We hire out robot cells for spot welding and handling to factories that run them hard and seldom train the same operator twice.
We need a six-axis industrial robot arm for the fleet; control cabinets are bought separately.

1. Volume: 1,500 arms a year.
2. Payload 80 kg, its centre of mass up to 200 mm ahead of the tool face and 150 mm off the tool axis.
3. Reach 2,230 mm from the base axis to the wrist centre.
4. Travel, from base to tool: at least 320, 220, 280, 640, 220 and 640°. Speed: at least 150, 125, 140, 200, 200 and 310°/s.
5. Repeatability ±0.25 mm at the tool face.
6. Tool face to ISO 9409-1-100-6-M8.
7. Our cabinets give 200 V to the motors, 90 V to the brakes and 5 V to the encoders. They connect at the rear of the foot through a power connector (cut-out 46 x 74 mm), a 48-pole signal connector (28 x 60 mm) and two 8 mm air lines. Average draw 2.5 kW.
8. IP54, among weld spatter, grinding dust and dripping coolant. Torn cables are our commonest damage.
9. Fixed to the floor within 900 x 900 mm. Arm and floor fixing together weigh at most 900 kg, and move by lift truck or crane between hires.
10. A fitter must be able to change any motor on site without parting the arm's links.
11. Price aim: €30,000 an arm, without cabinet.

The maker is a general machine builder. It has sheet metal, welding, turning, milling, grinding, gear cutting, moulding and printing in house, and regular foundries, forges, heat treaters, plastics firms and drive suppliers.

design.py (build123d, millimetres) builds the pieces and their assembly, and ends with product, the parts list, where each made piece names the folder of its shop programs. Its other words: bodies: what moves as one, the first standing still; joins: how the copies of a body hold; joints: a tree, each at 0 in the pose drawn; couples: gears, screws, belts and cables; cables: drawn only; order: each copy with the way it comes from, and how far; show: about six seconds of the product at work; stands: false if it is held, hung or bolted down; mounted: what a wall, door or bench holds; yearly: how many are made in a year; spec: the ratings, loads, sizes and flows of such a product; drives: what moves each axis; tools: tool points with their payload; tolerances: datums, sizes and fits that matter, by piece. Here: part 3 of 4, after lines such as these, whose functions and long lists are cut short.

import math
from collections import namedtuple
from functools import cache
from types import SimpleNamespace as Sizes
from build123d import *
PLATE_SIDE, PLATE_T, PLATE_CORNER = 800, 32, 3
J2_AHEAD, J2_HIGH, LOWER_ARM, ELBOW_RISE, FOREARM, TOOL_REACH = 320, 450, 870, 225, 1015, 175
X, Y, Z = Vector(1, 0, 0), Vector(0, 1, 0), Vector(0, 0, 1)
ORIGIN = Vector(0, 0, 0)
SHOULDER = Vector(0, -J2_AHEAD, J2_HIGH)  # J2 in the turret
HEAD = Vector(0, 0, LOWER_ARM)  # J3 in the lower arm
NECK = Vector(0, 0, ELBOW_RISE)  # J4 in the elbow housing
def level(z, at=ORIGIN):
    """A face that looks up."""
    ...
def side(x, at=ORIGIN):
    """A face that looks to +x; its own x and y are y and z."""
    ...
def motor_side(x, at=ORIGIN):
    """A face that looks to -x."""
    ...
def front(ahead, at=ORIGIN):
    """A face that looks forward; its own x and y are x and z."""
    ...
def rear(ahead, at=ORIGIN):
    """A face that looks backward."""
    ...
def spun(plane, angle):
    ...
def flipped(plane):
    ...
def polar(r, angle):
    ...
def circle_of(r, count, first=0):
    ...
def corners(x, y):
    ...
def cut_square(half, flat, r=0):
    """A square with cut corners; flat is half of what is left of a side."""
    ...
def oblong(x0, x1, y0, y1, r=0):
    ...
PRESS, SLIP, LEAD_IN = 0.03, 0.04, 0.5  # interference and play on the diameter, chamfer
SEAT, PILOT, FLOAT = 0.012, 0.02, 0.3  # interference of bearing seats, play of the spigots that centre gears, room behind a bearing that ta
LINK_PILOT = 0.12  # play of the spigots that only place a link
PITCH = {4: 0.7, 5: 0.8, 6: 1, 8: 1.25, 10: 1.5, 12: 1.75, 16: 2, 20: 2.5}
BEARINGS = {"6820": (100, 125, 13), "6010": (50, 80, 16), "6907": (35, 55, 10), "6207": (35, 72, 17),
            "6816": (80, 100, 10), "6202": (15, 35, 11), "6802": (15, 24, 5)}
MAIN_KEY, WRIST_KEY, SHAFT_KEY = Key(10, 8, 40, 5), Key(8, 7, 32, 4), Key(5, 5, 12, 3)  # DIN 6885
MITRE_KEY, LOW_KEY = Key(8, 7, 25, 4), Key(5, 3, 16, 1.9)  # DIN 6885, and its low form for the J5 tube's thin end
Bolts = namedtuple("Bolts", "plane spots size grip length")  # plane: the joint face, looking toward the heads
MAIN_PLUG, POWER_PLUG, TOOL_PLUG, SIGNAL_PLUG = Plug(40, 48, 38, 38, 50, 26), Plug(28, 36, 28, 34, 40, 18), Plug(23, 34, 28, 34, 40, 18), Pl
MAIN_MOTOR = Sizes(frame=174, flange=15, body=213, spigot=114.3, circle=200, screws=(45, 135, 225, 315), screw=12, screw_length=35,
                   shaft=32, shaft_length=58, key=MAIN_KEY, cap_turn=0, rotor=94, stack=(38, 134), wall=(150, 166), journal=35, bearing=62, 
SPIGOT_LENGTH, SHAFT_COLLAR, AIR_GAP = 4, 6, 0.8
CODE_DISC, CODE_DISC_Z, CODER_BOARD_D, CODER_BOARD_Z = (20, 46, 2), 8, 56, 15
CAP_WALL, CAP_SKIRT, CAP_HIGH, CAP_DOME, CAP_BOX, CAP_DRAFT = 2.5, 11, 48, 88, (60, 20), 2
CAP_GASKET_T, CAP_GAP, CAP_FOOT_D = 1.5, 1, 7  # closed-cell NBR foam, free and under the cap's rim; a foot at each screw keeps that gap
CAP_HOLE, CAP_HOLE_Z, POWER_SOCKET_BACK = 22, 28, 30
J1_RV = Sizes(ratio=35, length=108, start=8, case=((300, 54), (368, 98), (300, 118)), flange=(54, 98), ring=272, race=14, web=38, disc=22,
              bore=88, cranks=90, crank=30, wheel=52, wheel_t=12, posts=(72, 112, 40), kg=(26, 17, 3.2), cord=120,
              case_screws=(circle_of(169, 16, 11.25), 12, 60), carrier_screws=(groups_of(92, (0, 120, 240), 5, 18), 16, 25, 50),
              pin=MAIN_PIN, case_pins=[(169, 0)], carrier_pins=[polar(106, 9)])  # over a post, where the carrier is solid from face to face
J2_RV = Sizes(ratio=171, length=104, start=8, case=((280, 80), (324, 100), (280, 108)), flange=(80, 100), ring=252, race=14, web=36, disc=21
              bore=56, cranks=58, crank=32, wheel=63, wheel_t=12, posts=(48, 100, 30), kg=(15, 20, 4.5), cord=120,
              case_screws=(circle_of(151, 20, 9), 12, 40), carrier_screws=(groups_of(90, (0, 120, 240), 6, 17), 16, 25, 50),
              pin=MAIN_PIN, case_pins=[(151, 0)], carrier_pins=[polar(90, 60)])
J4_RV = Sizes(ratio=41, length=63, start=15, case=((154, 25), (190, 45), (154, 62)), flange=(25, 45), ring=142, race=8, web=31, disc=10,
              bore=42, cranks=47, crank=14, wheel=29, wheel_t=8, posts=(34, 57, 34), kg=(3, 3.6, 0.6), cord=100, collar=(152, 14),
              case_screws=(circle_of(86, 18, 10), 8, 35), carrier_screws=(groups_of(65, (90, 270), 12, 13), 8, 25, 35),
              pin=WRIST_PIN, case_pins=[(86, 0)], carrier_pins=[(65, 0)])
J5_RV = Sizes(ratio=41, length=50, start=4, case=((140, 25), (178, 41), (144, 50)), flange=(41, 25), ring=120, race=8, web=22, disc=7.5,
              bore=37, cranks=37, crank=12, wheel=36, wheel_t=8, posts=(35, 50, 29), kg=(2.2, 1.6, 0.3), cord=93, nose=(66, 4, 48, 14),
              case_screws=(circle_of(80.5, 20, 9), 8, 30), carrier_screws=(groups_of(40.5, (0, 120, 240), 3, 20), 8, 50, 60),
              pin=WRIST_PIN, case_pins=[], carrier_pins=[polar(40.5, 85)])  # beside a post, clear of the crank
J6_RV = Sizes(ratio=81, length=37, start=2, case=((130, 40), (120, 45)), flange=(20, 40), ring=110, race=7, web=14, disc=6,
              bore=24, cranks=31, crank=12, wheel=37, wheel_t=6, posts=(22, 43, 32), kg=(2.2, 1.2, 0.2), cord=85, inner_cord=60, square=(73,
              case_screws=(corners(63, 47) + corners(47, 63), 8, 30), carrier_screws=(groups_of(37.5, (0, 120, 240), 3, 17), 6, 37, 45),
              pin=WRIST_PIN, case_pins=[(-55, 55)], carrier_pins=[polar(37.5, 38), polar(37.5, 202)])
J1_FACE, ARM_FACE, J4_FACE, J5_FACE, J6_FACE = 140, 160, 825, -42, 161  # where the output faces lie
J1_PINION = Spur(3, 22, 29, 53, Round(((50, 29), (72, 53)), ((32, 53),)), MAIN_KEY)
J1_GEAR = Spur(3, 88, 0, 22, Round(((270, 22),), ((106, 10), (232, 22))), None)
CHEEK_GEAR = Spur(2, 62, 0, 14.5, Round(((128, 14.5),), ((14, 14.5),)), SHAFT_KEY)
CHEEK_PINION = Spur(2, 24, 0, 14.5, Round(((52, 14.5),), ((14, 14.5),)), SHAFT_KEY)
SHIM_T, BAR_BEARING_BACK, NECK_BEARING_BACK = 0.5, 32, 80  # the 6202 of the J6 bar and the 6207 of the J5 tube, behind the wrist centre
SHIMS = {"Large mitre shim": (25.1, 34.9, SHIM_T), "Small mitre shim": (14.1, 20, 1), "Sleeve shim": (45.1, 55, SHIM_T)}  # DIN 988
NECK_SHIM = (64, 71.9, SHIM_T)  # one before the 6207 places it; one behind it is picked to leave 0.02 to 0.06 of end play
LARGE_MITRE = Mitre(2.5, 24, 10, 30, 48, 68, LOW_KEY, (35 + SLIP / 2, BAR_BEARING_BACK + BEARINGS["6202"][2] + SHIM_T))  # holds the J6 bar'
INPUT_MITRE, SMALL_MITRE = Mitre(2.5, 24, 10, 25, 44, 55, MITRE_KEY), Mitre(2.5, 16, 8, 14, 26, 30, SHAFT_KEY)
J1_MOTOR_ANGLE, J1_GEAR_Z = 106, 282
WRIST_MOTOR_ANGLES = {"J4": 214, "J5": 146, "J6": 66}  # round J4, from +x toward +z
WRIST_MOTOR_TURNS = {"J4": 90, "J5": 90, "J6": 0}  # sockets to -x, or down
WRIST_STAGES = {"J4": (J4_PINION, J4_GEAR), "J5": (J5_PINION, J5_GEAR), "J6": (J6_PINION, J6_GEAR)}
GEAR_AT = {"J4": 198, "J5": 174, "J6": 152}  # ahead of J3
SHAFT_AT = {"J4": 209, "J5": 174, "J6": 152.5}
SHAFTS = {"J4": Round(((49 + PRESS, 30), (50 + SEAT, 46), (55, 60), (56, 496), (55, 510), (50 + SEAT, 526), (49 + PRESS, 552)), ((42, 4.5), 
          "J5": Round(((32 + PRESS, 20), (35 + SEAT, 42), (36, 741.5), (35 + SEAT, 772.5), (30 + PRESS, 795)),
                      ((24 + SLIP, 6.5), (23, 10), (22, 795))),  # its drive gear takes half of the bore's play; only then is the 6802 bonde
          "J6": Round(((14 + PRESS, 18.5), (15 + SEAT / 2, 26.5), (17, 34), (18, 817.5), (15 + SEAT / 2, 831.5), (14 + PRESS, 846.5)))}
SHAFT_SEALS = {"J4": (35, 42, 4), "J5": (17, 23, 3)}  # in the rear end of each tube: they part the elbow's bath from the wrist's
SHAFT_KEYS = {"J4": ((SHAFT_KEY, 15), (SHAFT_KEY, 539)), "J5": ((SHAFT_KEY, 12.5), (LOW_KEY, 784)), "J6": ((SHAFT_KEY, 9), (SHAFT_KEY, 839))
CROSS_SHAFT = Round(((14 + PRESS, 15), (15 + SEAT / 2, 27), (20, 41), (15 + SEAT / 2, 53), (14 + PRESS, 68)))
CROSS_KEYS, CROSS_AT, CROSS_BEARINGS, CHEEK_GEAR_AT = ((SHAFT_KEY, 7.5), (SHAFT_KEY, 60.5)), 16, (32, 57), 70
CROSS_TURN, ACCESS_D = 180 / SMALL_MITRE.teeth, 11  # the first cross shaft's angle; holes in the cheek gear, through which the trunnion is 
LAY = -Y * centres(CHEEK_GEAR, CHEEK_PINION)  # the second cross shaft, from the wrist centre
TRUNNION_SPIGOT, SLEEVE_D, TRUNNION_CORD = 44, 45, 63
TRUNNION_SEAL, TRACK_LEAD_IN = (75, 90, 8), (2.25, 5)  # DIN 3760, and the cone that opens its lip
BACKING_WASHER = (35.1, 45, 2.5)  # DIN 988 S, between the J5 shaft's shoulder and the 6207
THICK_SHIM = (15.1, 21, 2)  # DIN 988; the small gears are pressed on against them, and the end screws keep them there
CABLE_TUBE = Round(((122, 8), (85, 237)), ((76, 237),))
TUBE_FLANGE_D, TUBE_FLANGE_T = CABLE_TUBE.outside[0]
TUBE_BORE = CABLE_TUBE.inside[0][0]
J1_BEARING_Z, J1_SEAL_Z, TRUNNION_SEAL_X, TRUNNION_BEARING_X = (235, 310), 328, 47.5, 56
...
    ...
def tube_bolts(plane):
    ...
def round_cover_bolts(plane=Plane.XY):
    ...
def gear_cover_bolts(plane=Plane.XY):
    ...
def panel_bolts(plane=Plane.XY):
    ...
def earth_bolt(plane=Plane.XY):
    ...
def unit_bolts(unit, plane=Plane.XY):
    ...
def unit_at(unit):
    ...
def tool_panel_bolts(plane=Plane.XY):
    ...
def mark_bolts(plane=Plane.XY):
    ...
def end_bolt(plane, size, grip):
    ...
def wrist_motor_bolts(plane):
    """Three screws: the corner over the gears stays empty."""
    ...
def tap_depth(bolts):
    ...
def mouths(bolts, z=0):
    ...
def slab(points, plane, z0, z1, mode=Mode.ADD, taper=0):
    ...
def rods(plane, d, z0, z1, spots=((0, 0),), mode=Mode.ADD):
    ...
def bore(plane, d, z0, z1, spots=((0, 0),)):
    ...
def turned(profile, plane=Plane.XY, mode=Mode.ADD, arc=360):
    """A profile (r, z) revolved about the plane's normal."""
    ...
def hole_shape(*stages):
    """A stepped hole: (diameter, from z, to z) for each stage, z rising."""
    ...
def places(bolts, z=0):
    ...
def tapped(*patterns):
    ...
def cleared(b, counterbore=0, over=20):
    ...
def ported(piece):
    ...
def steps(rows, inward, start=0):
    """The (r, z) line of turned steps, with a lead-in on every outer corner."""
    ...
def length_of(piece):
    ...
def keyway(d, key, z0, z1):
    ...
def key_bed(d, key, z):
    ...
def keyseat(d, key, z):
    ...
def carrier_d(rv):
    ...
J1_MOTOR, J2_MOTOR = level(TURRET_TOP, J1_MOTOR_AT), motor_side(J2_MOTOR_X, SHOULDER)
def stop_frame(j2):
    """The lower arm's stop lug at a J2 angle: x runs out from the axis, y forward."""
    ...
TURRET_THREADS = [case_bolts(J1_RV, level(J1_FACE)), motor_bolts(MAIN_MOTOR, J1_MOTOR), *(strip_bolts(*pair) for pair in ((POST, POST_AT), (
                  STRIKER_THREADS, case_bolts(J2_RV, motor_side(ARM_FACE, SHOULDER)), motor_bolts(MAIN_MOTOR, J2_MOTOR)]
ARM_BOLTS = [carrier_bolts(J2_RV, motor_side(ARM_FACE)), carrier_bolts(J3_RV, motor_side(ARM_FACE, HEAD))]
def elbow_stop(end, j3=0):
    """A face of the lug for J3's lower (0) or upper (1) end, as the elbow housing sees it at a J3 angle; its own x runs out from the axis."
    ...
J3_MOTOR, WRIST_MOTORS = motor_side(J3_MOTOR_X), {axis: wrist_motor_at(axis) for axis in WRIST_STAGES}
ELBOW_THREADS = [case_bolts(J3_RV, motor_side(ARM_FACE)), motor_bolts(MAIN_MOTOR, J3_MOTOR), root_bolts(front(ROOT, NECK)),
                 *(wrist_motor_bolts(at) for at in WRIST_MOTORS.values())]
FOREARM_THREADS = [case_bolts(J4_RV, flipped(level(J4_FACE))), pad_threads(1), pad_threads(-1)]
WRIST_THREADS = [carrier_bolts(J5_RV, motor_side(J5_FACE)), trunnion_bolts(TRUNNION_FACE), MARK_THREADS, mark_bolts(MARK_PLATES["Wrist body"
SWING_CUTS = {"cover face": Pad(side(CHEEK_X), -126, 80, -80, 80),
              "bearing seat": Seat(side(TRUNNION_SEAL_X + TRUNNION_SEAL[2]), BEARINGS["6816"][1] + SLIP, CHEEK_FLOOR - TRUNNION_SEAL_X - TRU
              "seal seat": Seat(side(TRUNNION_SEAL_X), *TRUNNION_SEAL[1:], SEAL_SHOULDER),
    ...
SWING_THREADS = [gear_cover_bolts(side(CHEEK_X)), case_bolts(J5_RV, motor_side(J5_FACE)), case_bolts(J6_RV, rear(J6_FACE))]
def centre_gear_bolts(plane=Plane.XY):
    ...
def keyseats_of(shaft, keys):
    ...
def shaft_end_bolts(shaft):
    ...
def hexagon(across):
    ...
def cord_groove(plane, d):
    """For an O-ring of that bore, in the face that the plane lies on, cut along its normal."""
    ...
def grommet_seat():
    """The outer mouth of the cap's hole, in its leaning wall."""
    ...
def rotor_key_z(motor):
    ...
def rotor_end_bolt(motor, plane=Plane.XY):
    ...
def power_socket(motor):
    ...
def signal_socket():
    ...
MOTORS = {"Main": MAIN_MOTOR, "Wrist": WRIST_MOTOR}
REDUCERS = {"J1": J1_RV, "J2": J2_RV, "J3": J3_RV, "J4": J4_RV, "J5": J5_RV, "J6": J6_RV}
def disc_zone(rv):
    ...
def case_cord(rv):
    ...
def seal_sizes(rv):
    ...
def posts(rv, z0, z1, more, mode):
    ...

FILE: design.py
@cache
def make_reducer_case(axis):
    rv = REDUCERS[axis]
    low, high = disc_zone(rv)
    with BuildPart() as case:
        turned([(0, rv.start), *steps([(d - PILOT, z) for d, z in rv.case], False, rv.start), (0, rv.case[-1][1])])
        if rv is J6_RV:
            slab(cut_square(*rv.square, 8), Plane.XY, *rv.flange)
        bore(Plane.XY, rv.ring, 0, rv.case[-1][1])
        rods(Plane.XY, 0.6 * rv.race, low, high, circle_of(rv.ring / 2, 40, 4.5))
        cord_groove(case_bolts(rv).plane, case_cord(rv))
        cleared(case_bolts(rv))
        if rv.case_pins:
            bore(case_pins(rv).plane, rv.pin[0], 0, rv.pin[1] / 2, rv.case_pins)
        if rv is J6_RV:
            ported("J6 reducer case")
        if rv is J5_RV:
            tapped(round_cover_bolts(level(rv.length)))
    return case.part


@cache
def make_reducer_carrier(axis):
    rv = REDUCERS[axis]
    (low, high), d = disc_zone(rv), carrier_d(rv) - LINK_PILOT
    rows, start = [(d, low)], 0
    if rv is J4_RV:
        rows.insert(0, (rv.collar[0] - LINK_PILOT, rv.collar[1]))
    if rv is J5_RV:
        rows, start = [(rv.nose[0] - PILOT, 0), *rows], -rv.nose[1]
    if rv is J6_RV:
        rows, start = [(FLANGE.inside[0][0] - SLIP, 0), *rows], -FLANGE.inside[0][1]
    with BuildPart() as carrier:
        turned([(0, start), *steps(rows, False, start), (0, low)])
        posts(rv, low, high, 0, Mode.ADD)
        rods(Plane.XY, d, high, rv.length)
        bore(Plane.XY, rv.bore, 6 if rv is J6_RV else start, rv.length)
        bore(Plane.XY, 0.7 * rv.crank, low / 2, rv.length, circle_of(rv.cranks, 3, 60))
        bore(Plane.XY, rv.pin[0], 0, rv.pin[1] / 2, rv.carrier_pins)
        cord_groove(Plane.XY, rv.cord)
        if rv is J6_RV:
            cord_groove(Plane.XY, rv.inner_cord)
        if rv is J1_RV:
            turned([(0, 93), (58, 93), (58, 95), ((125 + SLIP) / 2, 95), ((125 + SLIP) / 2, rv.length), (0, rv.length)], mode=Mode.SUBTRACT)
        if rv is J5_RV:
            bore(Plane.XY, rv.nose[2], start, rv.nose[3])
        if bolted_through(rv):
            cleared(carrier_bolts(rv))
        else:
            tapped(carrier_bolts(rv))
    return carrier.part


@cache
def make_cycloid_disc(axis):
    rv = REDUCERS[axis]
    crest = rv.ring / 2 - 0.3 * rv.race - 0.2
    with BuildPart() as disc:
        slab([polar(crest - drop * rv.race, (k + turn) * 360 / 39) for k in range(39) for drop, turn in ((0, 0), (0, 0.3), (0.22, 0.65))], Plane.XY, 0, rv.disc)
        bore(Plane.XY, rv.bore + 4, 0, rv.disc)
        bore(Plane.XY, rv.crank, 0, rv.disc, circle_of(rv.cranks, 3, 60))
        posts(rv, 0, rv.disc, 1.5, Mode.SUBTRACT)
    return disc.part


@cache
def make_crank(axis):
    rv = REDUCERS[axis]
    (low, high), top = disc_zone(rv), rv.length + 1
    with BuildPart() as crank:
        add(hole_shape((0.7 * rv.crank, low / 2, low + 1), (rv.crank, low + 1, high - 1), (0.7 * rv.crank, high - 1, top), (rv.wheel, top, top + rv.wheel_t)))
    return crank.part


@cache
def make_reducer_input(axis):
    rv = REDUCERS[axis]
    gear, low, high = 2 * rv.cranks - rv.wheel - 1, rv.length + 1, rv.length + 1 + rv.wheel_t
    collar = ARM_FACE - SHAFT_COLLAR - (J2_MOTOR_X if rv is J2_RV else J3_MOTOR_X)
    start, rows, hole = {"J1": (95, [(100 + SEAT, 108), (105, low), (gear, high), (108, 130), (164, 142), (106 - PILOT, 169.7), (100 + SEAT, 183)], 88),
                         "J4": (low, [(gear, high), (60, J4_FACE - FOREARM_BEARINGS[1] - 16)], 49),
                         "J5": (-17, [(INPUT_MITRE.bore - SLIP / 2, 13.5), (36, 14.8), (25, low), (gear, high)], 0),
                         "J6": (7, [(15, low), (gear, high), (14 - SLIP / 2, 59)], 0),
                         }.get(axis, (collar - length_of(J1_PINION.blank), [(46, low), (gear, high), (46, collar)], MAIN_MOTOR.shaft))
    end = rows[-1][1]
    with BuildPart() as piece:
        turned([(hole / 2, start), *steps(rows, False, start), (hole / 2, end)])
        if axis in ("J2", "J3", "J4"):
            keyway(hole, SHAFT_KEY if rv is J4_RV else MAIN_KEY, start, end)
        if axis in INPUT_KEYS:
            keyseat(*INPUT_KEYS[axis])
        if axis in INPUT_THREADS:
            tapped(INPUT_THREADS[axis])
    return piece.part


INPUT_KEYS = {"J5": (INPUT_MITRE.bore, MITRE_KEY, -2), "J6": (SMALL_MITRE.bore, SHAFT_KEY, 51.5)}
INPUT_THREADS = {"J1": centre_gear_bolts(level(J1_GEAR_Z - J1_FACE)), "J5": end_bolt(flipped(level(-17)), 8, 4), "J6": end_bolt(level(59), 5, 2.5)}
INPUT_BEARINGS = {"J5": ((25, 37, 7), (15, 41)), "J6": ((15, 24, 5), (8, 31))}


# ================================================================ bought: connectors and cells
@cache
def make_panel_connector(unit):
    _, w, h = PANEL_UNITS[unit]
    with BuildPart() as connector:
        slab(oblong(-w / 2 - 4, w / 2 + 4, -h / 2 - 11, h / 2 + 11, 4), Plane.XY, 0, UNIT_FLANGE)
        slab(oblong(0.5 - w / 2, w / 2 - 0.5, 0.5 - h / 2, h / 2 - 0.5, 3), Plane.XY, -17, 28)
        slab(oblong(4 - w / 2, w / 2 - 4, 4 - h / 2, h / 2 - 4, 2), Plane.XY, 14, 28, Mode.SUBTRACT)
        for d, columns, rows in CONTACTS[unit]:
            rods(Plane.XY, d, 14, 24, [(x, y) for x in columns for y in rows])
        cleared(unit_bolts(unit))
    return connector.part


CELL_SPOTS, CELL_FLOOR, LID_Z = corners(17.5, 17.5), -49, 12
LID_BOLTS = Bolts(level(LID_Z), [(0, -31), (0, 31)], 4, 4, 12)


@cache
def make_battery_case():
    _, w, h = PANEL_UNITS["battery"]
    with BuildPart() as case:
        slab(oblong(-w / 2 - 11, w / 2 + 11, -h / 2 - 3, h / 2 + 3, 4), Plane.XY, 0, UNIT_FLANGE)
        slab(oblong(0.5 - w / 2, w / 2 - 0.5, 0.5 - h / 2, h / 2 - 0.5, 4), Plane.XY, CELL_FLOOR - 3, LID_Z)
        bore(Plane.XY, CELL_D + 1.4, CELL_FLOOR, LID_Z, CELL_SPOTS)
        cleared(unit_bolts("battery"))
        tapped(LID_BOLTS)
    return case.part


@cache
def make_battery_lid():
    _, w, h = PANEL_UNITS["battery"]
    with BuildPart() as lid:
        slab(oblong(-w / 2, w / 2, -h / 2, h / 2, 4), Plane.XY, 0, LID_BOLTS.grip)
        cleared(LID_BOLTS._replace(plane=Plane.XY))
    return lid.part


@cache
def make_cell():
    with BuildPart() as cell:
        turned([(0, 0), (CELL_D / 2, 0), (CELL_D / 2, CELL_LENGTH - 1.5), (4.5, CELL_LENGTH - 1.5), (4.5, CELL_LENGTH), (0, CELL_LENGTH)])
    return cell.part


JUNCTION_AT = Plane((BRACKET.path[1][0] - BRACKET.t / 2, 0, 36), Z, -X)  # on the bracket; its own y is up
JUNCTION_BOLTS = Bolts(flipped(Plane.XY), [(0, -y) for _, y, _, _ in BRACKET.holes[2:]], 6, BRACKET.t, 12)
GLANDS = ({key: (side(JUNCTION.wide / 2 + JUNCTION.hood, Vector(0, high, deep)), d) for key, (deep, high, d) in SIDE_GLANDS.items()}
          | {key: (level(JUNCTION.deep, Vector(x, high)), d) for key, (x, high, d) in BACK_GLANDS.items()}
          | {"trunk": (rear(-JUNCTION.high, Vector(JUNCTION.hood - 1, 0, JUNCTION.deep / 2)), TRUNK_D)})


@cache
def make_junction():
    j = JUNCTION
    with BuildPart() as box:
        slab(oblong(-j.wide / 2, j.wide / 2, j.low, j.high, 5), Plane.XY, 0, j.deep)
        slab(oblong(0, j.wide / 2 + j.hood, j.hood_low, j.high, 3), Plane.XY, 0, j.deep)
        for at, d in GLANDS.values():
            turned([(d / 2, 0), (d / 2 + GLAND_WALL, 0), (d / 2 + GLAND_WALL, GLAND_LENGTH, 3), (d / 2, GLAND_LENGTH)], at)
        slab(oblong(-j.wide / 2 - 5, j.wide / 2 + 5, -66, -48, 3), Plane.XY, -4, j.deep - 6)
        slab(oblong(-j.wide / 2 - 3, j.wide / 2 + 3, -100, -90, 2), Plane.XY, -6, j.deep / 2)
        tapped(JUNCTION_BOLTS)
    return box.part


@cache
def make_bulkhead(thread, across, nose, back=12, through=0):
    r = thread / 2
    with BuildPart() as fitting:
        turned([(0, 10 - back), (r - 3, 10 - back), (r - 3, -back), (r, -back), (r, 4 + nose), (r - 3, 4 + nose), (r - 3, 6), (0, 6)])
        slab(hexagon(across), Plane.XY, 0, 4)
        if through:
            bore(Plane.XY, through, -back, 6)
    return fitting.part


# ================================================================ where each copy stands
ON_BASE = Pos(0, 0, PLATE_T)
ON_ARM = ON_BASE * Pos(SHOULDER)
ON_ELBOW = ON_ARM * Pos(HEAD)
ON_FOREARM = ON_ELBOW * front(0, NECK).location
ON_WRIST = ON_ELBOW * Pos(NECK - Y * FOREARM)
COPIES, SCREWS = {}, {}


def put(name, body, frame, *planes):
    """Notes copies of a piece on a body, and gives their names."""
    known = COPIES.setdefault(name, [])
    new = [(body, frame * (at.location if isinstance(at, Plane) else at)) for at in planes or [Location()]]
    known += new
    return [f"{name}-{k + 1}" for k in range(len(known) - len(new), len(known))]


def screw(name, body, frame, *patterns):
    SCREWS[name] = patterns[0].size, patterns[0].length
    return put(name, body, frame, *(at for b in patterns for at in places(b, b.grip)))


JOINS, ORDER = [], []


def join(kind, copies, other):
    JOINS.extend([copy, other[0], kind] for copy in copies if kind)
    return copies


def step(copies, way, travel):
    return {"put": copies, "from": list(way), "travel": travel}


def group(name, first, *more):
    ORDER.append({"group": name, "steps": [{"put": first}, *more]})
    return ["@" + name]


def bearing(code, frame, plane, shaft, housing, seat="press"):
    """Both rings of a ball bearing; shaft and housing are (body, copy)."""
    return (join("press", put(f"Bearing {code} inner ring", shaft[0], frame, plane), shaft[1])
            + join(seat, put(f"Bearing {code} outer ring", housing[0], frame, plane), housing[1]))


def meshed(gear, angle, pinion, toward):
    """The angle of a pinion that lies in that direction from a gear at its angle."""
    return toward + 180 + (180 - (angle - toward) * gear.teeth) / pinion.teeth


def o_ring(name, body, frame, plane):
    return put(name, body, frame, plane.offset(CORD_GROOVE[1] / 2))


def dowels(pins, body, frame, holder):
    copies = put(f"Dowel {pins.d}x{pins.length}", body, frame, *places(pins, -pins.length / 2))
    return step(join("press", copies, holder), -pins.plane.z_dir, pins.length + 5)


def reducer(axis, frame, plane, case, carrier):
    """The parts of one reducer but its input, and the steps that fit its O-rings and dowels."""
    rv, at = REDUCERS[axis], frame * plane.location
    low, high = disc_zone(rv)
    parts = (put(f"{axis} reducer case", case, at) + put(f"{axis} reducer carrier", carrier, at)
             + put(f"{axis} main bearing", case, at, level(low - rv.race), level(high)) + put(f"{axis} output seal", case, at, flipped(level(rv.start + seal_sizes(rv)[2])))
             + put(f"{axis} cycloid disc", carrier, at, level(low + 1), level(low + 2 + rv.disc))
             + put(f"{axis} eccentric shaft", carrier, at, *(Pos(x, y) for x, y in circle_of(rv.cranks, 3, 60))))
    face = case_bolts(rv, plane).plane
    rings = [step(o_ring(f"{axis} case O-ring", case, frame, face), -face.z_dir, 90), step(o_ring(f"{axis} carrier O-ring", carrier, frame, plane), -plane.z_dir, 40)]
    if rv is J6_RV:
        rings.append(step(o_ring("J6 inner O-ring", carrier, frame, plane), -plane.z_dir, 40))
    rings += [dowels(pins, body, frame, [part]) for pins, body, part in zip((case_pins(rv, plane), carrier_pins(rv, plane)), (case, carrier), parts) if pins.spots]
    return parts, rings


PLUGS = {"Main power plug": MAIN_PLUG, "Power plug": POWER_PLUG, "Tool plug": TOOL_PLUG, "Signal plug": SIGNAL_PLUG}
OUTLET = {}  # where each plug's lead leaves it


def plug(name, key, body, frame, plane, toward):
    sizes, socket = PLUGS[name], Plane(frame * plane.location)
    at = Plane(socket.origin, toward, socket.z_dir)
    OUTLET[key] = [body, list(at.from_local_coords((sizes.run, 0, sizes.rise))), list(-at.x_dir)]
    return step(put(name, body, at.location), at.z_dir, 16)

def servo(axis, size, body, frame, plane, angle, gear, leads):
    """A motor with cap, key and gear, built aside, and the steps that mount it; gear is its copy."""
    m, at, turning, way = MOTORS[size], frame * plane.location, f"{axis} rotor", plane.z_dir
    shaft, back = at * Rot(Z=angle), spun(level(m.body), m.cap_turn)
    bolts = motor_bolts(m, plane) if m is MAIN_MOTOR else wrist_motor_bolts(plane)
    parts = [c for part in ("housing", "stator", "brake") for c in put(f"{size} motor {part}", body, at)]
    parts += (put(f"{size} motor rotor", turning, shaft) + put(f"{size} motor encoder", body, at, back)
              + put(f"{size} motor code disc", turning, shaft, level(m.body + CODE_DISC_Z)) + put(f"{size} motor encoder board", body, at, back.offset(CODER_BOARD_Z))
              + put(f"{size} motor bearing", body, at, level(4), level(m.wall[0] + 1)) + put(f"{size} motor shaft seal", body, at, level(-SPIGOT_LENGTH)))
    if m is MAIN_MOTOR:
        parts += put("Main motor terminal cover", body, at * Rot(Z=-90 if axis == "J1" else 90), side((m.frame - 1) / 2, Vector(0, -30, m.body - 21)))
    cap, on_cap = put(f"{size} encoder cap", body, at, back.offset(CAP_GAP)), at * back.offset(CAP_GAP).location
    sealed = group(f"{axis} cap", cap, step(join("snap", put("Cap grommet", body, on_cap, grommet_seat()), cap), Plane(on_cap).x_dir, 20))
    built = group(f"{axis} motor", parts, step(put(f"{size} cap gasket", body, at, back), way, 60),
                  step(sealed, way, 60), step(screw("Cap screw", body, at, cap_bolts(m, back)), way, 60),
                  step(o_ring(f"{size} motor O-ring", body, frame, plane), -way, 70),
                  step(put(f"{size} motor key", turning, shaft, key_bed(m.shaft, m.key, rotor_key_z(m))), Plane(shaft).x_dir, 20),
                  step(gear, -way, 70),
                  step(put(f"{size} pinion washer", turning, shaft, flipped(level(-m.shaft_length - 1))), -way, 70),
                  step(screw("Pinion screw, thread lock", turning, shaft, rotor_end_bolt(m)), -way, 90))
    return [step(built, way, 130), step(screw(f"{size} motor screw", body, frame, bolts), way, 240),
            plug("Main power plug" if m is MAIN_MOTOR else "Power plug", (axis, "power"), body, at, power_socket(m), leads[0]),
            plug("Signal plug", (axis, "signal"), body, at * back.location, signal_socket(), leads[1])]


KEY_NAMES = {SHAFT_KEY: "Shaft key", LOW_KEY: "Low key", MITRE_KEY: "Mitre key"}


def key_step(body, frame, d, key, z):
    return step(put(KEY_NAMES[key], body, frame, key_bed(d, key, z)), Plane(frame).x_dir, 6)


def end_steps(body, frame, bolt):
    way = Plane(frame * bolt.plane.location).z_dir
    return [step(put("Shaft end washer", body, frame, bolt.plane.offset(0.5)), way, 15), step(screw("Shaft end screw, thread lock", body, frame, bolt), way, 15)]


def port_steps(piece, body, frame):
    def way(port):
        return Plane(frame * port.plane.location).z_dir

    fitted = []
    for p in INLETS.get(piece, []):
        if p.size > 8:
            fitted.append(step(put("Reducing bush", body, frame, p.plane), way(p), 16 + p.sunk))
        fitted.append(step(put("Grease nipple", body, frame, p.plane.offset(BUSH.high * (p.size > 8))), way(p), 16 + p.sunk))
    for p in OUTLETS.get(piece, []):
        fitted += [step(put("Copper washer", body, frame, p.plane), way(p), 16 + p.sunk),
                   step(screw("Grease outlet screw", body, frame, Bolts(p.plane, [(0, 0)], 8, PORT_WASHER[2], 10)), way(p), 16 + p.sunk)]
    return fitted


def strip_steps(name, strip, body, frame, plane):
    way, bolts = Plane(frame * plane.location).z_dir, strip_bolts(strip, plane)
    return [step(put(name, body, frame, plane), way, 50), step(screw("Bracket screw, thread lock" if bolts.size == 8 else "Sheet screw, thread lock", body, frame, bolts), way, 50)]


def mark_steps(piece, body, frame):
    at = MARK_PLATES[piece]
    return [step(put("Mark plate", body, frame, at), at.z_dir, 10), step(screw("Mark screw, thread lock", body, frame, mark_bolts(at)), at.z_dir, 12)]


CLAMPED = {}  # the body and the seat of each clamp, by where it is


def clamp_steps(where, insert, body, frame, plane, sheet=0):
    """An insert and its clamp, screwed to a casting or into sheet of that thickness."""
    CLAMPED[where] = body, Plane(frame * plane.location), INSERT_WAYS[insert]
    way, bolts, hoop = CLAMPED[where][1].z_dir, strip_bolts(CLAMP, plane), put("Harness clamp", body, frame, plane)
    screws = screw("Clamp screw, thread lock", body, frame, bolts._replace(length=CLAMP.t + sheet)) if sheet else screw("Sheet screw, thread lock", body, frame, bolts)
    return [step(group(f"{where} clamp", hoop, step(join("clamp", put(insert, body, frame, plane), hoop), -way, 60)), way, 50), step(screws, way, 50)]


def post_steps(name, strip, body, frame, plane, where, insert, clamp):
    """A bracket, and the clamp that is screwed into its leg."""
    return strip_steps(name, strip, body, frame, plane) + clamp_steps(where, insert, body, frame * plane.location, clamp, strip.t)


# ---- J1: reducer, centre gear, turret, base and floor plate
parts, rings = reducer("J1", ON_BASE, level(J1_FACE), "turret", "base")
sleeve = put("J1 reducer input gear", "J1 centre gear", ON_BASE, level(J1_FACE))
turret, tube_face = put("Turret", "turret", ON_BASE), level(DECK_Z - GASKET_SET)
tube = put("Cable tube", "base", ON_BASE, tube_face.offset(-TUBE_FLANGE_T))
# Both 6820 are pressed onto the input gear on the bench; their outer rings then slide into carrier and turret, so no pressing force goes through the balls
centre_gear = group("centre gear", sleeve,
                    step(bearing("6820", ON_BASE, level(J1_BEARING_Z[0]), ("J1 centre gear", sleeve), ("base", parts[1:]), "glue"), -Z, 30),
                    step(put("J1 centre gear", "J1 centre gear", ON_BASE, level(J1_GEAR_Z)), Z, 60),
                    step(screw("Centre gear screw", "J1 centre gear", ON_BASE, centre_gear_bolts(level(J1_GEAR_Z))), Z, 60),
                    step(bearing("6820", ON_BASE, level(J1_BEARING_Z[1]), ("J1 centre gear", sleeve), ("turret", turret), "glue"), Z, 30))
swivel = group("swivel", parts, *rings, step(centre_gear, Z, 50),
               step(turret, Z, 120), step(screw("J1 case screw", "turret", ON_BASE, TURRET_THREADS[0]), -Z, 120),
               step(put("Base", "base", ON_BASE), -Z, 80), step(screw("Carrier screw", "base", ON_BASE, carrier_bolts(J1_RV, level(J1_FACE))), -Z, 180),
               step(put("Tube gasket", "base", ON_BASE, tube_face), -Z, 130), step(tube, -Z, 360),
               step(screw("Tube screw, thread lock", "base", ON_BASE, tube_bolts(tube_face)), -Z, 140),
               step(join("press", put("Tube lip seal", "turret", ON_BASE, level(J1_SEAL_Z)), turret), Z, 30),
               *clamp_steps("base trunk", "Trunk insert", "base", ON_BASE, BASE_CLAMPS[0]), *clamp_steps("base lead", "Lead insert", "base", ON_BASE, BASE_CLAMPS[1]),
               step(join("press", put("Edge grommet", "base", ON_BASE, flipped(tube_face.offset(-TUBE_FLANGE_T))), tube), -Z, 130),
               step(join("press", put("Edge grommet", "base", ON_BASE, tube_face.offset(length_of(CABLE_TUBE) - TUBE_FLANGE_T)), tube), Z, 30))
ON_PANEL = ON_BASE * PANEL_AT.offset(GASKET_SET).location
ON_BATTERY = ON_PANEL * unit_at("battery").location
panel = group("panel", put("Connector panel", "base", ON_PANEL),
              step(put("Air inlet", "base", ON_PANEL, *(Pos(*p, PANEL_SIZE[2]) for p in AIR_INLETS)), Y, 30),
              step(put("Air outlet nut", "base", ON_PANEL, *(Pos(*p, -5) for p in AIR_INLETS)), -Y, 30),
              step(put("Panel connector", "base", ON_PANEL, unit_at("power")), Y, 30), step(put("Signal connector", "base", ON_PANEL, unit_at("signal")), Y, 30),
              step(put("Battery case", "base", ON_BATTERY), Y, 70),
              step(screw("Connector screw", "base", ON_PANEL, *(unit_bolts(u, unit_at(u)) for u in PANEL_UNITS)), Y, 40))
plate = put("Floor plate", "base", Location())
LINE = [{"put": plate}, dowels(FOOT_PINS, "base", ON_BASE, plate), step(swivel, Z, 50),
        step(put("Foot washer", "base", ON_BASE, *places(FOOT_BOLTS, FOOT_T - 1)), Z, 30), step(screw("Foot screw", "base", ON_BASE, FOOT_BOLTS), Z, 80),
        step(put("Jack nut", "base", ON_BASE, *places(JACK_SCREW)), Z, 30), step(screw("Jack screw", "base", ON_BASE, JACK_SCREW), Z, 60),
        step(put("Panel gasket", "base", ON_BASE, PANEL_AT), Y, 30), step(panel, Y, 70), step(screw("Sheet screw, thread lock", "base", ON_PANEL, panel_bolts()), Y, 30),
        step(put("Earth washer", "base", ON_PANEL, Pos(*EARTH_AT, PANEL_SIZE[2])), Y, 30), step(screw("Earth screw", "base", ON_PANEL, earth_bolt()), Y, 30),
        step(put("Cell", "base", ON_BATTERY, *(level(CELL_FLOOR, Vector(x, y)) if x * y > 0 else flipped(level(LID_Z, Vector(x, y))) for x, y in CELL_SPOTS)), Y, 70),
        step(put("Battery lid", "base", ON_BATTERY, level(LID_Z)), Y, 20), step(screw("Lid screw", "base", ON_BATTERY, LID_BOLTS), Y, 20),
        *port_steps("Base", "base", ON_BASE), *port_steps("Turret", "turret", ON_BASE), *strip_steps("J1 dog", DOG, "turret", ON_BASE, DOG_AT),
        *post_steps("Harness post", POST, "turret", ON_BASE, POST_AT, "lead post", "Lead insert", POST_CLAMP),
        *post_steps("Harness post", POST, "turret", ON_BASE, TRUNK_POST_AT, "trunk post", "Trunk insert", POST_CLAMP),
        *post_steps("Harness rest", REST, "turret", ON_BASE, REST_AT, "rest", "Trunk insert", REST_CLAMP)]
angle = meshed(J1_GEAR, 0, J1_PINION, J1_MOTOR_ANGLE)
LINE += servo("J1", "Main", "turret", ON_BASE, J1_MOTOR, angle, put("J1 pinion", "J1 rotor", ON_BASE, flipped(spun(J1_MOTOR, angle)).offset(SHAFT_COLLAR)), (-Z, -Y))

# ---- J2: reducer, lower arm and motor
parts, rings = reducer("J2", ON_ARM, motor_side(ARM_FACE), "turret", "lower arm")
arm = put("Lower arm", "lower arm", ON_ARM)
lug = stop_frame(0)
LINE += [step(group("J2 reducer", parts, *rings), X, 40), step(screw("Main case screw", "turret", ON_BASE, TURRET_THREADS[-2]), X, 130),
         step(arm, X, 140), step(screw("Carrier screw", "lower arm", ON_ARM, ARM_BOLTS[0]), X, 120), *mark_steps("Lower arm", "lower arm", ON_ARM),
         *servo("J2", "Main", "turret", ON_BASE, J2_MOTOR, 0, put("J2 reducer input gear", "J2 rotor", ON_ARM, motor_side(ARM_FACE)), (-Z, -Z))]
for way in (1, -1):
    at = Plane(lug.from_local_coords((BUFFER_AT.r, way * STOP_HALF, BUFFER_AT.x)), lug.x_dir, lug.y_dir * way)
    LINE.append(step(join("glue", put("Shoulder buffer", "lower arm", ON_ARM, at), arm), at.z_dir, 20))
for face in map(elbow_stop, (0, 1)):
    at = Plane(HEAD + X * (ELBOW_LUG.x + ELBOW_BUFFER[1] / 2) + face.x_dir * ELBOW_LUG.pad, face.x_dir, face.z_dir)
    LINE.append(step(join("glue", put("Elbow buffer", "lower arm", ON_ARM, at), arm), at.z_dir, 20))

# ---- J3: reducer, elbow housing and motor
parts, rings = reducer("J3", ON_ELBOW, motor_side(ARM_FACE), "elbow", "lower arm")
unit = group("J3 reducer", parts, *rings)
housing = put("Elbow housing", "elbow", ON_ELBOW)
elbow = group("elbow", housing, step(unit, X, 60), step(screw("Main case screw", "elbow", ON_ELBOW, ELBOW_THREADS[0]), X, 110),
              *port_steps("Elbow housing", "elbow", ON_ELBOW))
LINE += [step(elbow, -X, 70), step(screw("Carrier screw", "lower arm", ON_ARM, ARM_BOLTS[1]), X, 110), *port_steps("Lower arm", "lower arm", ON_ARM),
         *servo("J3", "Main", "elbow", ON_ELBOW, J3_MOTOR, 0, put("J3 reducer input gear", "J3 rotor", ON_ELBOW, motor_side(ARM_FACE)), (-Z, -Z))]

# ---- forearm: outer shaft, J4 reducer, inner shafts and wrist body
ON_SHAFT = {axis: ON_FOREARM * Pos(Z=z) for axis, z in SHAFT_AT.items()}
shafts = {axis: put(f"{axis} drive shaft", f"{axis} shaft", at) for axis, at in ON_SHAFT.items()}
gears = {axis: put(f"{axis} drive gear", f"{axis} shaft", ON_FOREARM, level(z)) for axis, z in GEAR_AT.items()}
forearm, wrist = put("Forearm", "elbow", ON_FOREARM), put("Wrist body", "wrist", ON_WRIST)
bar_ends, bar, tube = shaft_end_bolts(SHAFTS["J6"]), ("J6 shaft", shafts["J6"]), ("J5 shaft", shafts["J5"])
seals = {axis: step(join("press", put(f"{axis} tube lip seal", f"{axis} shaft", ON_SHAFT[axis], flipped(level(dict(SHAFTS[axis].inside)[outer]))), shafts[axis]), Y, 50)
         for axis, (_, outer, _) in SHAFT_SEALS.items()}
keys = {axis: [key_step(f"{axis} shaft", at, *seat) for seat in keyseats_of(SHAFTS[axis], SHAFT_KEYS[axis])] for axis, at in ON_SHAFT.items()}
mitre, behind = put("Large mitre gear", "J5 shaft", ON_WRIST, rear(0)), rear(-NECK_BEARING_BACK - BEARINGS["6207"][2])
# The 6207 slides in the wrist body, shut in between its shims by the spacer: the wrist comes off by its own screws
middle_shaft = group("J5 tube", shafts["J5"], step(put("Backing washer", "J5 shaft", ON_WRIST, behind), -Y, 80),
                     step(bearing("6207", ON_WRIST, rear(-NECK_BEARING_BACK), tube, ("wrist", wrist), None), -Y, 80),
                     step(put("Thrust sleeve", "J5 shaft", ON_WRIST, front(-NECK_BEARING_BACK)), -Y, 70), keys["J5"][1], step(join("press", mitre, shafts["J5"]), -Y, 50),
                     step(put("Neck shim", "wrist", ON_WRIST, behind), Y, 780), step(put("Bearing spacer", "wrist", ON_WRIST, behind.offset(SHIM_T)), Y, 780))
behind = rear(-BAR_BEARING_BACK - BEARINGS["6202"][2])
inner_shaft = group("J6 bar", shafts["J6"], step(put("Thick shim", "J6 shaft", ON_WRIST, behind), -Y, 40),
                    step(bearing("6202", ON_WRIST, rear(-BAR_BEARING_BACK), bar, ("J5 shaft", mitre), "glue"), -Y, 40),
                    step(put("Thick shim", "J6 shaft", ON_WRIST, rear(-SMALL_MITRE.back)), -Y, 30), keys["J6"][1],
                    step(join("press", put("Small mitre gear, left hand", "J6 shaft", ON_WRIST, rear(0)), shafts["J6"]), -Y, 30), *end_steps("J6 shaft", ON_SHAFT["J6"], bar_ends[1]))
parts, rings = reducer("J4", ON_WRIST, rear(-WRIST_BACK), "elbow", "wrist")
unit, outer = group("J4 reducer", parts, *rings), ("J4 shaft", shafts["J4"])
ring = screw("J4 screw", "wrist", ON_WRIST, carrier_bolts(J4_RV, rear(-WRIST_BACK)))
built = group("forearm", forearm, step(shafts["J4"], Y, 560),
              step(join("press", put("Forearm lip seal", "elbow", ON_FOREARM, level(FOREARM_SEALS[0])), forearm), Y, 70),
              step(join("press", put("Forearm lip seal", "elbow", ON_FOREARM, flipped(level(FOREARM_SEALS[1] + FOREARM_SEAL[2]))), forearm), -Y, 90),
              step(bearing("6010", ON_FOREARM, level(FOREARM_BEARINGS[0]), outer, ("elbow", forearm)), Y, 60),
              step(bearing("6010", ON_FOREARM, level(FOREARM_BEARINGS[1]), outer, ("elbow", forearm)), -Y, 80),
              keys["J4"][0], step(join("press", gears["J4"], shafts["J4"]), Y, 50),
              keys["J4"][1], step(join("press", put("J4 reducer input gear", "J4 shaft", ON_WRIST, rear(-WRIST_BACK)), shafts["J4"]), -Y, 60),
              step(unit, -Y, 50), step(screw("J4 screw", "elbow", ON_FOREARM, FOREARM_THREADS[0]), -Y, 70),
              step(middle_shaft, -Y, 700), seals["J4"], step(bearing("6907", ON_FOREARM, level(GEAR_AT["J4"]), tube, ("J4 shaft", gears["J4"])), Y, 70),
              keys["J5"][0], step(join("press", gears["J5"], shafts["J5"]), Y, 60),
              step(put("Large mitre shim", "J5 shaft", ON_WRIST, behind), -Y, 40), step(inner_shaft, -Y, 850),
              seals["J5"], step(bearing("6802", ON_SHAFT["J5"], level(0), bar, tube, "glue"), Y, 40),
              *(step(put("Thick shim", "J6 shaft", ON_SHAFT["J5"], level(-k * THICK_SHIM[2])), Y, 30) for k in (1, 2)),
              keys["J6"][0], step(join("press", gears["J6"], shafts["J6"]), Y, 30), *end_steps("J6 shaft", ON_SHAFT["J6"], bar_ends[0]),
              step(put("Neck shim", "wrist", ON_WRIST, front(-NECK_BEARING_BACK)), -Y, 90),
              step(wrist, -Y, 200), {"put": ring[:12], "path": [[0, -42, 0], [0, 0, 120]]}, {"put": ring[12:], "path": [[0, -42, 0], [0, 0, -120]]})
LINE += [step(o_ring("Forearm O-ring", "elbow", ON_ELBOW, rear(ROOT, NECK)), -Y, 20), dowels(root_pin(rear(ROOT, NECK)), "elbow", ON_ELBOW, housing), step(built, -Y, 150),
         step(put("Forearm washer", "elbow", ON_ELBOW, *places(ELBOW_THREADS[2], ROOT_FLANGE)), -Y, 50),
         step(screw("Forearm screw", "elbow", ON_ELBOW, ELBOW_THREADS[2]), -Y, 50), *port_steps("Forearm", "elbow", ON_FOREARM),
         *port_steps("Wrist body", "wrist", ON_WRIST), *mark_steps("Wrist body", "wrist", ON_WRIST)]

# ---- cross shafts: each is pressed up with its bearings and gears as a cartridge, which is shimmed as a whole
swing, second = put("Swing housing", "swing", ON_WRIST), meshed(CHEEK_GEAR, CROSS_TURN, CHEEK_PINION, 180)
trunnion = put("Trunnion", "wrist", ON_WRIST, side(CROSS_BEARINGS[0]))
sleeve = join("glue", put("Bearing sleeve", "swing", ON_WRIST, side(CROSS_BEARINGS[0], LAY)), swing)
cross_ends, cartridges = shaft_end_bolts(CROSS_SHAFT), []
for body, centre, angle, holder, wheel in (("first cross shaft", ORIGIN, CROSS_TURN, ("wrist", trunnion), "Cheek gear"), ("second cross shaft", LAY, second, ("swing", sleeve), "Cheek pinion")):
    across = ON_WRIST * spun(side(0, centre), angle).location
    at = across * Pos(Z=CROSS_AT)
    shaft = body, put("Cross shaft", body, at)
    support = [step(bearing("6816", ON_WRIST, side(TRUNNION_BEARING_X), holder, ("swing", swing), "glue"), -X, 40),
               step(o_ring("Trunnion O-ring", "wrist", ON_WRIST, side(WRIST_HALF)), -X, 20)] if holder[1] is trunnion else []
    cartridges.append(group(body, holder[1], *support, step(shaft[1], X, 60),
                            *(step(bearing("6202", across, level(z), shaft, holder), way, 40) for z, way in zip(CROSS_BEARINGS, (-X, X))),
                            *(step(put("Thick shim", body, across, level(z)), way, 30) for z, way in ((SMALL_MITRE.back, -X), (CHEEK_GEAR_AT - THICK_SHIM[2], X))),
                            *(key_step(body, at, *seat) for seat in keyseats_of(CROSS_SHAFT, CROSS_KEYS)),
                            step(join("press", put("Small mitre gear", body, across), shaft[1]), -X, 30),
                            step(join("press", put(wheel, body, across, level(CHEEK_GEAR_AT)), shaft[1]), X, 30),
                            *(s for end in cross_ends for s in end_steps(body, at, end))))

# ---- J6: reducer and tool flange, meshed with the second cross shaft in the swing housing
angle = CROSS_TURN + 180 - second
parts, rings = reducer("J6", ON_WRIST, rear(J6_FACE), "swing", "flange")
at = ON_WRIST * spun(rear(J6_FACE), -angle).location
parts += put("J6 reducer input gear", "J6 input", at) + put("J6 input bearing", "flange", at, *(level(z) for z in INPUT_BEARINGS["J6"][1]))
unit = group("J6 reducer", parts, *rings, step(put("Small mitre shim", "J6 input", ON_WRIST, front(SMALL_MITRE.back, LAY)), Y, 30), key_step("J6 input", at, *INPUT_KEYS["J6"]),
             step(put("Small mitre gear, left hand", "J6 input", ON_WRIST, spun(front(0, LAY), angle)), Y, 30), *end_steps("J6 input", at, INPUT_THREADS["J6"]),
             step(put("Tool flange", "flange", ON_WRIST, front(J6_FACE)), -Y, 30), step(screw("Flange screw", "flange", ON_WRIST, carrier_bolts(J6_RV, rear(J6_FACE))), Y, 60))
head = group("head", swing, step(join("press", put("Trunnion lip seal", "swing", ON_WRIST, motor_side(TRUNNION_SEAL_X + TRUNNION_SEAL[2])), swing), X, 50),
             step(put("Sleeve shim", "swing", ON_WRIST, SWING_CUTS["sleeve face"].plane), X, 40), step(cartridges[1], X, 90),
             step(unit, -Y, 50), step(screw("Wrist case screw", "swing", ON_WRIST, SWING_THREADS[2]), -Y, 60))

# ---- J5: swing housing, reducer, trunnion and covers
J5_AT, angle = motor_side(J5_FACE), 180 / LARGE_MITRE.teeth
parts, rings = reducer("J5", ON_WRIST, J5_AT, "swing", "wrist")
at, ON_COVER = ON_WRIST * spun(J5_AT, angle).location, ON_WRIST * J5_AT.offset(J5_RV.length + GASKET_SET).location
parts += put("J5 reducer input gear", "J5 input", at) + put("J5 input bearing", "wrist", at, *(level(z) for z in INPUT_BEARINGS["J5"][1]))
unit = group("J5 reducer", parts, *rings, step(put("Large mitre shim", "J5 input", ON_WRIST, motor_side(-INPUT_MITRE.back)), X, 40), key_step("J5 input", at, *INPUT_KEYS["J5"]),
             step(put("Large mitre gear, left hand", "J5 input", ON_WRIST, spun(motor_side(0), angle)), X, 40),
             step(put("Wrist pinion washer", "J5 input", at, INPUT_THREADS["J5"].plane.offset(1)), X, 20),
             step(screw("Pinion screw, thread lock", "J5 input", at, INPUT_THREADS["J5"]), X, 30))
# The 6816 centres the swing housing, and sets where it lies; only then is the J5 case, which has play in its seat, screwed up
LINE += [step(o_ring("Trunnion O-ring", "wrist", ON_WRIST, flipped(TRUNNION_FACE)), X, 20),
         step(head, -Y, 160), step(unit, -X, 80), step(screw("J5 carrier screw", "wrist", ON_WRIST, WRIST_THREADS[0]), -X, 80),
         step(put("Trunnion shim", "wrist", ON_WRIST, TRUNNION_FACE), X, 60), step(cartridges[0], X, 90),
         step(screw("Trunnion screw", "wrist", ON_WRIST, WRIST_THREADS[1]), X, 60), step(screw("Wrist case screw", "swing", ON_WRIST, SWING_THREADS[1]), -X, 50),
         step(put("Round cover gasket", "swing", ON_COVER, level(-GASKET_SET)), -X, 30),
         step(put("Round cover", "swing", ON_COVER), -X, 30), step(screw("Round cover screw, thread lock", "swing", ON_COVER, round_cover_bolts()), -X, 40),
         step(put("Gear cover gasket", "swing", ON_WRIST, side(CHEEK_X)), X, 30), step(put("Gear cover", "swing", ON_WRIST, side(CHEEK_X + GASKET_SET)), X, 30),
         step(screw("Gear cover screw, thread lock", "swing", ON_WRIST, gear_cover_bolts(side(CHEEK_X + GASKET_SET))), X, 30),
         *port_steps("Round cover", "swing", ON_COVER), *port_steps("Swing housing", "swing", ON_WRIST), *port_steps("J6 reducer case", "swing", ON_WRIST * rear(J6_FACE).location)]

# ---- wrist motors
for axis, leads in {"J4": (-Y, Z), "J5": (-Y, -Z), "J6": (Y, Y)}.items():
    pinion, gear = WRIST_STAGES[axis]
    angle, plane = meshed(gear, 0, pinion, WRIST_MOTOR_ANGLES[axis]), WRIST_MOTORS[axis]
    copy = put(f"{axis} pinion", f"{axis} rotor", ON_ELBOW, spun(front(SHAFT_COLLAR, plane.origin), angle))
    LINE += servo(axis, "Wrist", "elbow", ON_ELBOW, plane, -angle - WRIST_MOTOR_TURNS[axis], copy, leads)

# ---- harness fittings
ON_BRACKET, ON_TOOL_PANEL = ON_ELBOW * BRACKET_AT.location, ON_ELBOW * TOOL_PANEL_AT.location
ON_JUNCTION, t = ON_BRACKET * JUNCTION_AT.location, TOOL_PANEL[4]
panel = group("tool panel", put("Tool panel", "elbow", ON_TOOL_PANEL),
              step(put("Tool socket", "elbow", ON_TOOL_PANEL, Pos(*TOOL_SOCKET_AT, t)), -Y, 30), step(put("Air outlet", "elbow", ON_TOOL_PANEL, *(Pos(*p, t) for p in AIR_AT)), -Y, 30),
              step(put("Tool socket nut", "elbow", ON_TOOL_PANEL, Pos(*TOOL_SOCKET_AT, -5)), Y, 30), step(put("Air outlet nut", "elbow", ON_TOOL_PANEL, *(Pos(*p, -5) for p in AIR_AT)), Y, 30))
LINE += [step(panel, -Y, 30), step(screw("Sheet screw, thread lock", "elbow", ON_TOOL_PANEL, tool_panel_bolts()), -Y, 30),
         plug("Tool plug", "tool", "elbow", ON_TOOL_PANEL, level(t + 4, Vector(*TOOL_SOCKET_AT)), Vector(0.5, 0, -1).normalized()),
         *strip_steps("Junction bracket", BRACKET, "elbow", ON_ELBOW, BRACKET_AT),
         step(put("Harness junction", "elbow", ON_JUNCTION), -X, 80), step(screw("Sheet screw, thread lock", "elbow", ON_JUNCTION, JUNCTION_BOLTS), -Y, 30),
         *clamp_steps("elbow", "Trunk insert", "elbow", ON_ELBOW, ELBOW_CLAMP),
         *post_steps("Harness outrigger", OUTRIGGER, "elbow", ON_FOREARM, OUTRIGGER_AT, "outrigger", "Trunk insert", OUTRIGGER_CLAMP),
         *(s for where, at in zip(("arm foot", "arm head"), ARM_CLAMPS) for s in clamp_steps(where, "Trunk insert", "lower arm", ON_ARM, at)),
         *strip_steps("Harness guard", GUARD, "lower arm", ON_ARM, GUARD_AT)]


def at_each(name):
    return [place for _, place in COPIES[name]]


# ================================================================ harness
def via(body, frame, *rows):
    """Points of a cable: x, y, z and its direction, in a link's coordinates."""
    return [[body, list(frame.position + Vector(*row[:3])), list(Vector(*row[3:]).normalized())] for row in rows]


def cable(d, finish, *parts):
    return {"d": d, "finish": finish, "through": [point for part in parts for point in part]}


def clamped(where, way, *heading):
    """Both ends of a cable's way through a clamp, roughly along that heading."""
    body, seat, ways = CLAMPED[where]
    (x, z, _), sign = ways[way], math.copysign(1, seat.y_dir.dot(Vector(*heading)))
    return [[body, list(seat.from_local_coords((x, end * sign * INSERT.long / 2, z))), list(seat.y_dir * sign)] for end in (-1, 1)]


def behind_panel(x, z, deep=13):
    return via("base", ON_BASE, (x, BASE_BOX.back - deep, z, 0, -1, 0))


def riser(way, low=106):
    """Loose in the cable tube: J1 twists each cable over all its length from the clamp in the base to that on a post, 0.8 m and more."""
    x, y = TUBE_WAYS[way]
    return via("base", ON_BASE, (x, y, low, 0, 0, 1)) + via("turret", ON_BASE, (x, y, TURRET_TOP, 0, 0, 1))


def motor_lead(axis, kind, start, across, arch, *rows):
    """From the panel through J1, in an arch (radius, height of its middle) down into the post's clamp, and on to a plug."""
    way = f"{axis} {kind}"
    down, (r, z) = clamped("lead post", way, 0, 0, -1), arch
    x, y, _ = down[0][1]
    return cable(INSERT_WAYS["Lead insert"][way][2], LEAD_BLACK, behind_panel(*start), via("base", ON_BASE, across), clamped("base lead", way, 0, -1, 0), riser(way),
                 via("turret", ON_BASE, (x - 2 * r, y, z, 0, 0, 1), (x - r, y, z + r, 1, 0, 0), (x, y, z, 0, 0, -1)), down, via("turret", ON_BASE, *rows), [OUTLET[axis, kind]])


def gland(key, way=1):
    """Out of (or into) one of the junction's glands."""
    at = Plane(ON_JUNCTION * GLANDS[key][0].location)
    return [["elbow", list(at.offset(z).origin), list(at.z_dir * way)] for z in (0, GLAND_LENGTH)[::way]]


def lead(key, *rows):
    """From the junction to a plug on the elbow housing."""
    return cable(GLANDS[key][1], LEAD_GREY, gland(key), via("elbow", ON_ELBOW, *rows), [OUTLET[key]])


def tail(d, finish, start, across, up):
    """From the panel into the trunk's sleeve."""
    _, seat, _ = CLAMPED["base trunk"]
    body, at, heading = clamped("base trunk", "trunk", 0, -1, 0)[0]
    return cable(d, finish, behind_panel(*start), [[body, list(Vector(at) + seat.x_dir * across + Z * up), heading]])


SLEEVE_GREY, LEAD_GREY, LEAD_BLACK, HOSE_CREAM = "#6f7073 rubber", "#9b9a96 rubber", "black rubber", "#d8d2b4 plastic"
TUBE_WAYS = {"trunk": (15, -6), "J2 power": (-15, -20), "J1 power": (-11, 23), "J2 signal": (-31, -6), "J1 signal": (-28, 8)}
POWER_X, SIGNAL_X, BATTERY_SIDE = PANEL_UNITS["power"][0], PANEL_UNITS["signal"][0], PANEL_UNITS["battery"][0] + PANEL_UNITS["battery"][1] / 2 - 0.5
CABLES = [
    cable(TRUNK_D, SLEEVE_GREY, behind_panel(POWER_X, 52), clamped("base trunk", "trunk", 0, -1, 0), riser("trunk", 152),
          via("turret", ON_BASE, (-9, -1, 450, -0.2, 0.05, 1), (48, 128, 614, 0.4, 1, -0.05)), clamped("trunk post", "trunk", 0, 0, -1),
          via("turret", ON_BASE, (144, 185, 326, 0.7, -0.5, -0.5)), clamped("rest", "trunk", 0, -1, 0), via("turret", ON_BASE, (400, -110, 196, 0.1, -1, 0.3)),
          via("lower arm", ON_ARM, (320, 10, -10, -0.4, -0.2, 1)), clamped("arm foot", "trunk", 0, 0, 1), clamped("arm head", "trunk", 0, 0, 1),
          via("lower arm", ON_ARM, (340, -8, 910, 0.6, -0.3, 1)), via("elbow", ON_ELBOW, (450, -270, 185, -0.2, -1, -0.15)), clamped("outrigger", "trunk", -1, 0, 0),
          via("elbow", ON_ELBOW, (78, -434, 223, -0.05, 0.15, 1), (100, -310, 349, -0.05, 1, 0.2)), clamped("elbow", "trunk", -1, 0, 0),
          via("elbow", ON_ELBOW, (-82, -207, 368, -1, -0.1, -0.2), (-176, -232, 232, 0.15, -0.18, -1)), gland("trunk", -1)),
    motor_lead("J1", "power", (POWER_X + 11, 90), (-17, 195, 43, -1, -0.7, -0.5), (57, 520), (78, 85, 396, 0.1, 1, 0)),
    motor_lead("J1", "signal", (SIGNAL_X + 5, 74), (-23, 211, 89, -0.75, -1, -0.25), (77, 520), (92, 44, 430, 0, 1, 0), (84, 78, 480, -0.2, 0, 1)),
    motor_lead("J2", "power", (POWER_X - 11, 90), (-26, 206, 64, -1, -0.2, -0.85), (57, 520), (10, -58, 384, -1, -0.2, -0.3), (-150, -126, 338, -0.4, -1, 0)),
    motor_lead("J2", "signal", (SIGNAL_X - 5, 74), (-35, 211, 76, -0.85, -1, -0.2), (77, 520), (30, -59, 360, -1, -0.05, -0.15), (-196, -110, 356, -0.7, -1, 0)),
    tail(14, LEAD_BLACK, (SIGNAL_X, 50), -12, 0), *(tail(AIR_D, HOSE_CREAM, (x, PANEL_AT.origin.Z - y, -2), -10, 10 - y * 0.6) for x, y in AIR_INLETS),
    *(cable(BACKUP_D, LEAD_BLACK, behind_panel(SIGNAL_X + x, 93), via("base", ON_BASE, (BATTERY_SIDE, y, 100, -1, 0, 0))) for x, y in ((-5, 270), (5, 260))),
    lead(("J3", "power"), (-122, -104, -50, -0.4, 0.2, -1), (-150, 20, -150, 0, 1, 0)),
    lead(("J3", "signal"), (-265, -150, 100, -0.7, 0.4, -0.1), (-338, -55, 0, 0, 0.3, -1), (-290, 0, -72, 0.7, 0.7, -0.1), (-225, 70, -66, 0.7, 0.5, 0.4)),
    lead("tool", (-252, -135, 62, -0.7, 0.4, -0.3), (-302, -95, -65, 0.1, 0, -1), (-180, -140, -222, 1, -0.4, 0), (-78, -200, -170, 0.2, -0.2, 1)),
    lead(("J4", "power"), (-224, -166, 84, 0.05, 1, 0.9)),
    lead(("J4", "signal"), (-236, -180, 90, 0, 1, 0.9), (-204, 20, 212, 0.2, 1, 0.1)),
    lead(("J5", "power"), (-220, -190, 130, 0.15, 0.5, 1)),
    lead(("J5", "signal"), (-228, -208, 138, 0, 0.9, 1), (-194, 7, 218, 0.2, 1, -0.05)),
    lead(("J6", "power"), (-244, -140, 176, -0.1, 1, 0.5), (-215, 110, 206, 0.5, 1, 0), (-20, 150, 198, 1, -0.1, 0)),
    lead(("J6", "signal"), (-256, -150, 196, -0.1, 1, 0.5), (-222, 116, 224, 0.5, 1, 0), (-22, 183, 222, 1, -0.1, 0)),
    *(cable(AIR_D, HOSE_CREAM, gland(("air", k)), via("elbow", ON_TOOL_PANEL, (x, 42, z + 30, 0, 0, -1), (x, 12, z, 0, -1, 0), (x, 2, z, 0, -1, 0))) for k, (x, z) in enumerate(AIR_AT)),
]

# ================================================================ bill of pieces
YELLOW, GREY, BLACK, RED, STEEL = "#f0cd1e paint", "#45484a paint", "#1c1d20 paint", "#d9322a plastic", "steel"


def threads(*patterns):
    return [{"male": False, "d": b.size, "pitch": PITCH[b.size], "from": list(a), "to": list(z)} for b in patterns for a, z in zip(mouths(b), mouths(b, -tap_depth(b)))]


def fine_thread(male, d, plane, z0, z1, pitch=1):
    return [{"male": male, "d": d, "pitch": pitch, "from": list(plane.offset(z0).origin), "to": list(plane.offset(z1).origin)}]


def made(material, finish, *names):
    return {name: {"folder": name.lower().replace(" ", "_"), "material": material, "finish": finish} for name in names}


def bought(what, finish=STEEL, grams=None, tapped_holes=None, material="steel"):
    extras = {"grams": grams, "threads": tapped_holes}
    return {"bought": what, "finish": finish, "material": material, **{k: v for k, v in extras.items() if v}}


def cord(d):
    return bought(f"ORING {d}x{CORD}", "black rubber", material="rubber NBR")


PIECES = {
    **made("mild steel S235", "#e4e6e3 paint", "Floor plate"),
    **made("cast iron", GREY, "Base"),
    **made("ductile iron", YELLOW, "Turret", "Lower arm", "Wrist body", "Swing housing"),
    **made("aluminium A356", YELLOW, "Elbow housing", "Forearm"),  # solution treated and aged (T6) at the foundry
    **made("aluminium 6061-T6", YELLOW, "Round cover", "Gear cover"),
    **made("steel C45", "blackened steel", "Tool flange", "Cable tube"),
    **made("steel C45", STEEL, "Trunnion", "Bearing sleeve", "Bearing spacer", "Thrust sleeve"),
    **made("alloy steel 42CrMo4", STEEL, "J4 drive shaft", "J5 drive shaft", "J6 drive shaft", "Cross shaft"),
    **made("alloy steel 42CrMo4", STEEL, "J1 pinion", "J1 centre gear", "J4 pinion", "J5 pinion", "J6 pinion", "J4 drive gear", "J5 drive gear",
           "J6 drive gear", "Cheek gear", "Cheek pinion"),
    **made("mild steel S235", YELLOW, "J1 dog", "Harness post", "Harness rest", "Harness outrigger", "Harness clamp", "Harness guard", "Junction bracket", "Tool panel"),
    **made("mild steel S235", GREY, "Connector panel"),
    **made("stainless steel 304", "stainless steel", "Mark plate", "Trunnion shim"),
    **made("rubber NBR", "black rubber", "Shoulder buffer", "Elbow buffer", "Tube gasket", "Round cover gasket", "Gear cover gasket", "Panel gasket"),
    **made("foam", "black rubber", "Main cap gasket", "Wrist cap gasket"),
    **made("PA6-GF30", RED, "Main encoder cap", "Wrist encoder cap"),
    **{name: {"bought": f"ISO4762 M{size}x{length}", "finish": "blackened steel"} for name, (size, length) in SCREWS.items()},
    **{f"Bearing {code} {ring} ring": bought("ball bearing {} C3 {}x{}x{}".format(code, *sizes)) for code, sizes in BEARINGS.items() for ring in ("inner", "outer")},
    **{name + suffix: bought(f"Zerol spiral mitre gear, module {m.module}, {m.teeth} teeth, {hand} hand, case-hardened 58 HRC, ground flanks")
       for name, m in (("Large mitre gear", LARGE_MITRE), ("Small mitre gear", SMALL_MITRE)) for suffix, hand in (("", "right"), (", left hand", "left"))},
    **{f"{axis} tube lip seal": bought("shaft seal G {}x{}x{}".format(*sizes), "black rubber", 2, material="rubber NBR") for axis, sizes in SHAFT_SEALS.items()},
    **{name: bought("shim washer DIN 988 {:.0f}x{:.0f}x{}".format(*sizes)) for name, sizes in (SHIMS | {"Thick shim": THICK_SHIM}).items()},
    "Neck shim": bought("bearing shim ring {:.0f}x{:.0f}x{}".format(*NECK_SHIM)),
    "Backing washer": bought("support washer DIN 988 S {:.0f}x{}x{}".format(*BACKING_WASHER)),
    "Tube lip seal": bought("shaft seal DIN 3760 {}x{}x{}".format(*J1_SEAL), "black rubber", 70, material="rubber FKM"),
    "Forearm lip seal": bought("shaft seal DIN 3760 {}x{}x{}".format(*FOREARM_SEAL), "black rubber", 22, material="rubber FKM"),
    "Trunnion lip seal": bought("shaft seal DIN 3760 {}x{}x{}".format(*TRUNNION_SEAL), "black rubber", 25, material="rubber NBR"),
    "Forearm O-ring": cord(ROOT_CORD),
    "Trunnion O-ring": cord(TRUNNION_CORD),
    "J6 inner O-ring": cord(J6_RV.inner_cord),
    "Copper washer": bought("ring DIN 7603 A 8x12", "copper", material="copper"),
    **{name: bought(f"slit strain relief grommet {INSERT.side} square, {len(ways)}-way", "black rubber", material="rubber NBR") for name, ways in INSERT_WAYS.items()},
    "Edge grommet": bought(f"open grommet for a bore of {TUBE_BORE}", "black rubber", material="rubber NBR"),
    "Cap grommet": bought(f"sealing grommet for {SIGNAL_PLUG.nut} in a hole of {CAP_HOLE}, wall {CAP_WALL}", "black rubber", material="rubber NBR"),
    "Earth washer": {"bought": "ISO7089 M8"},
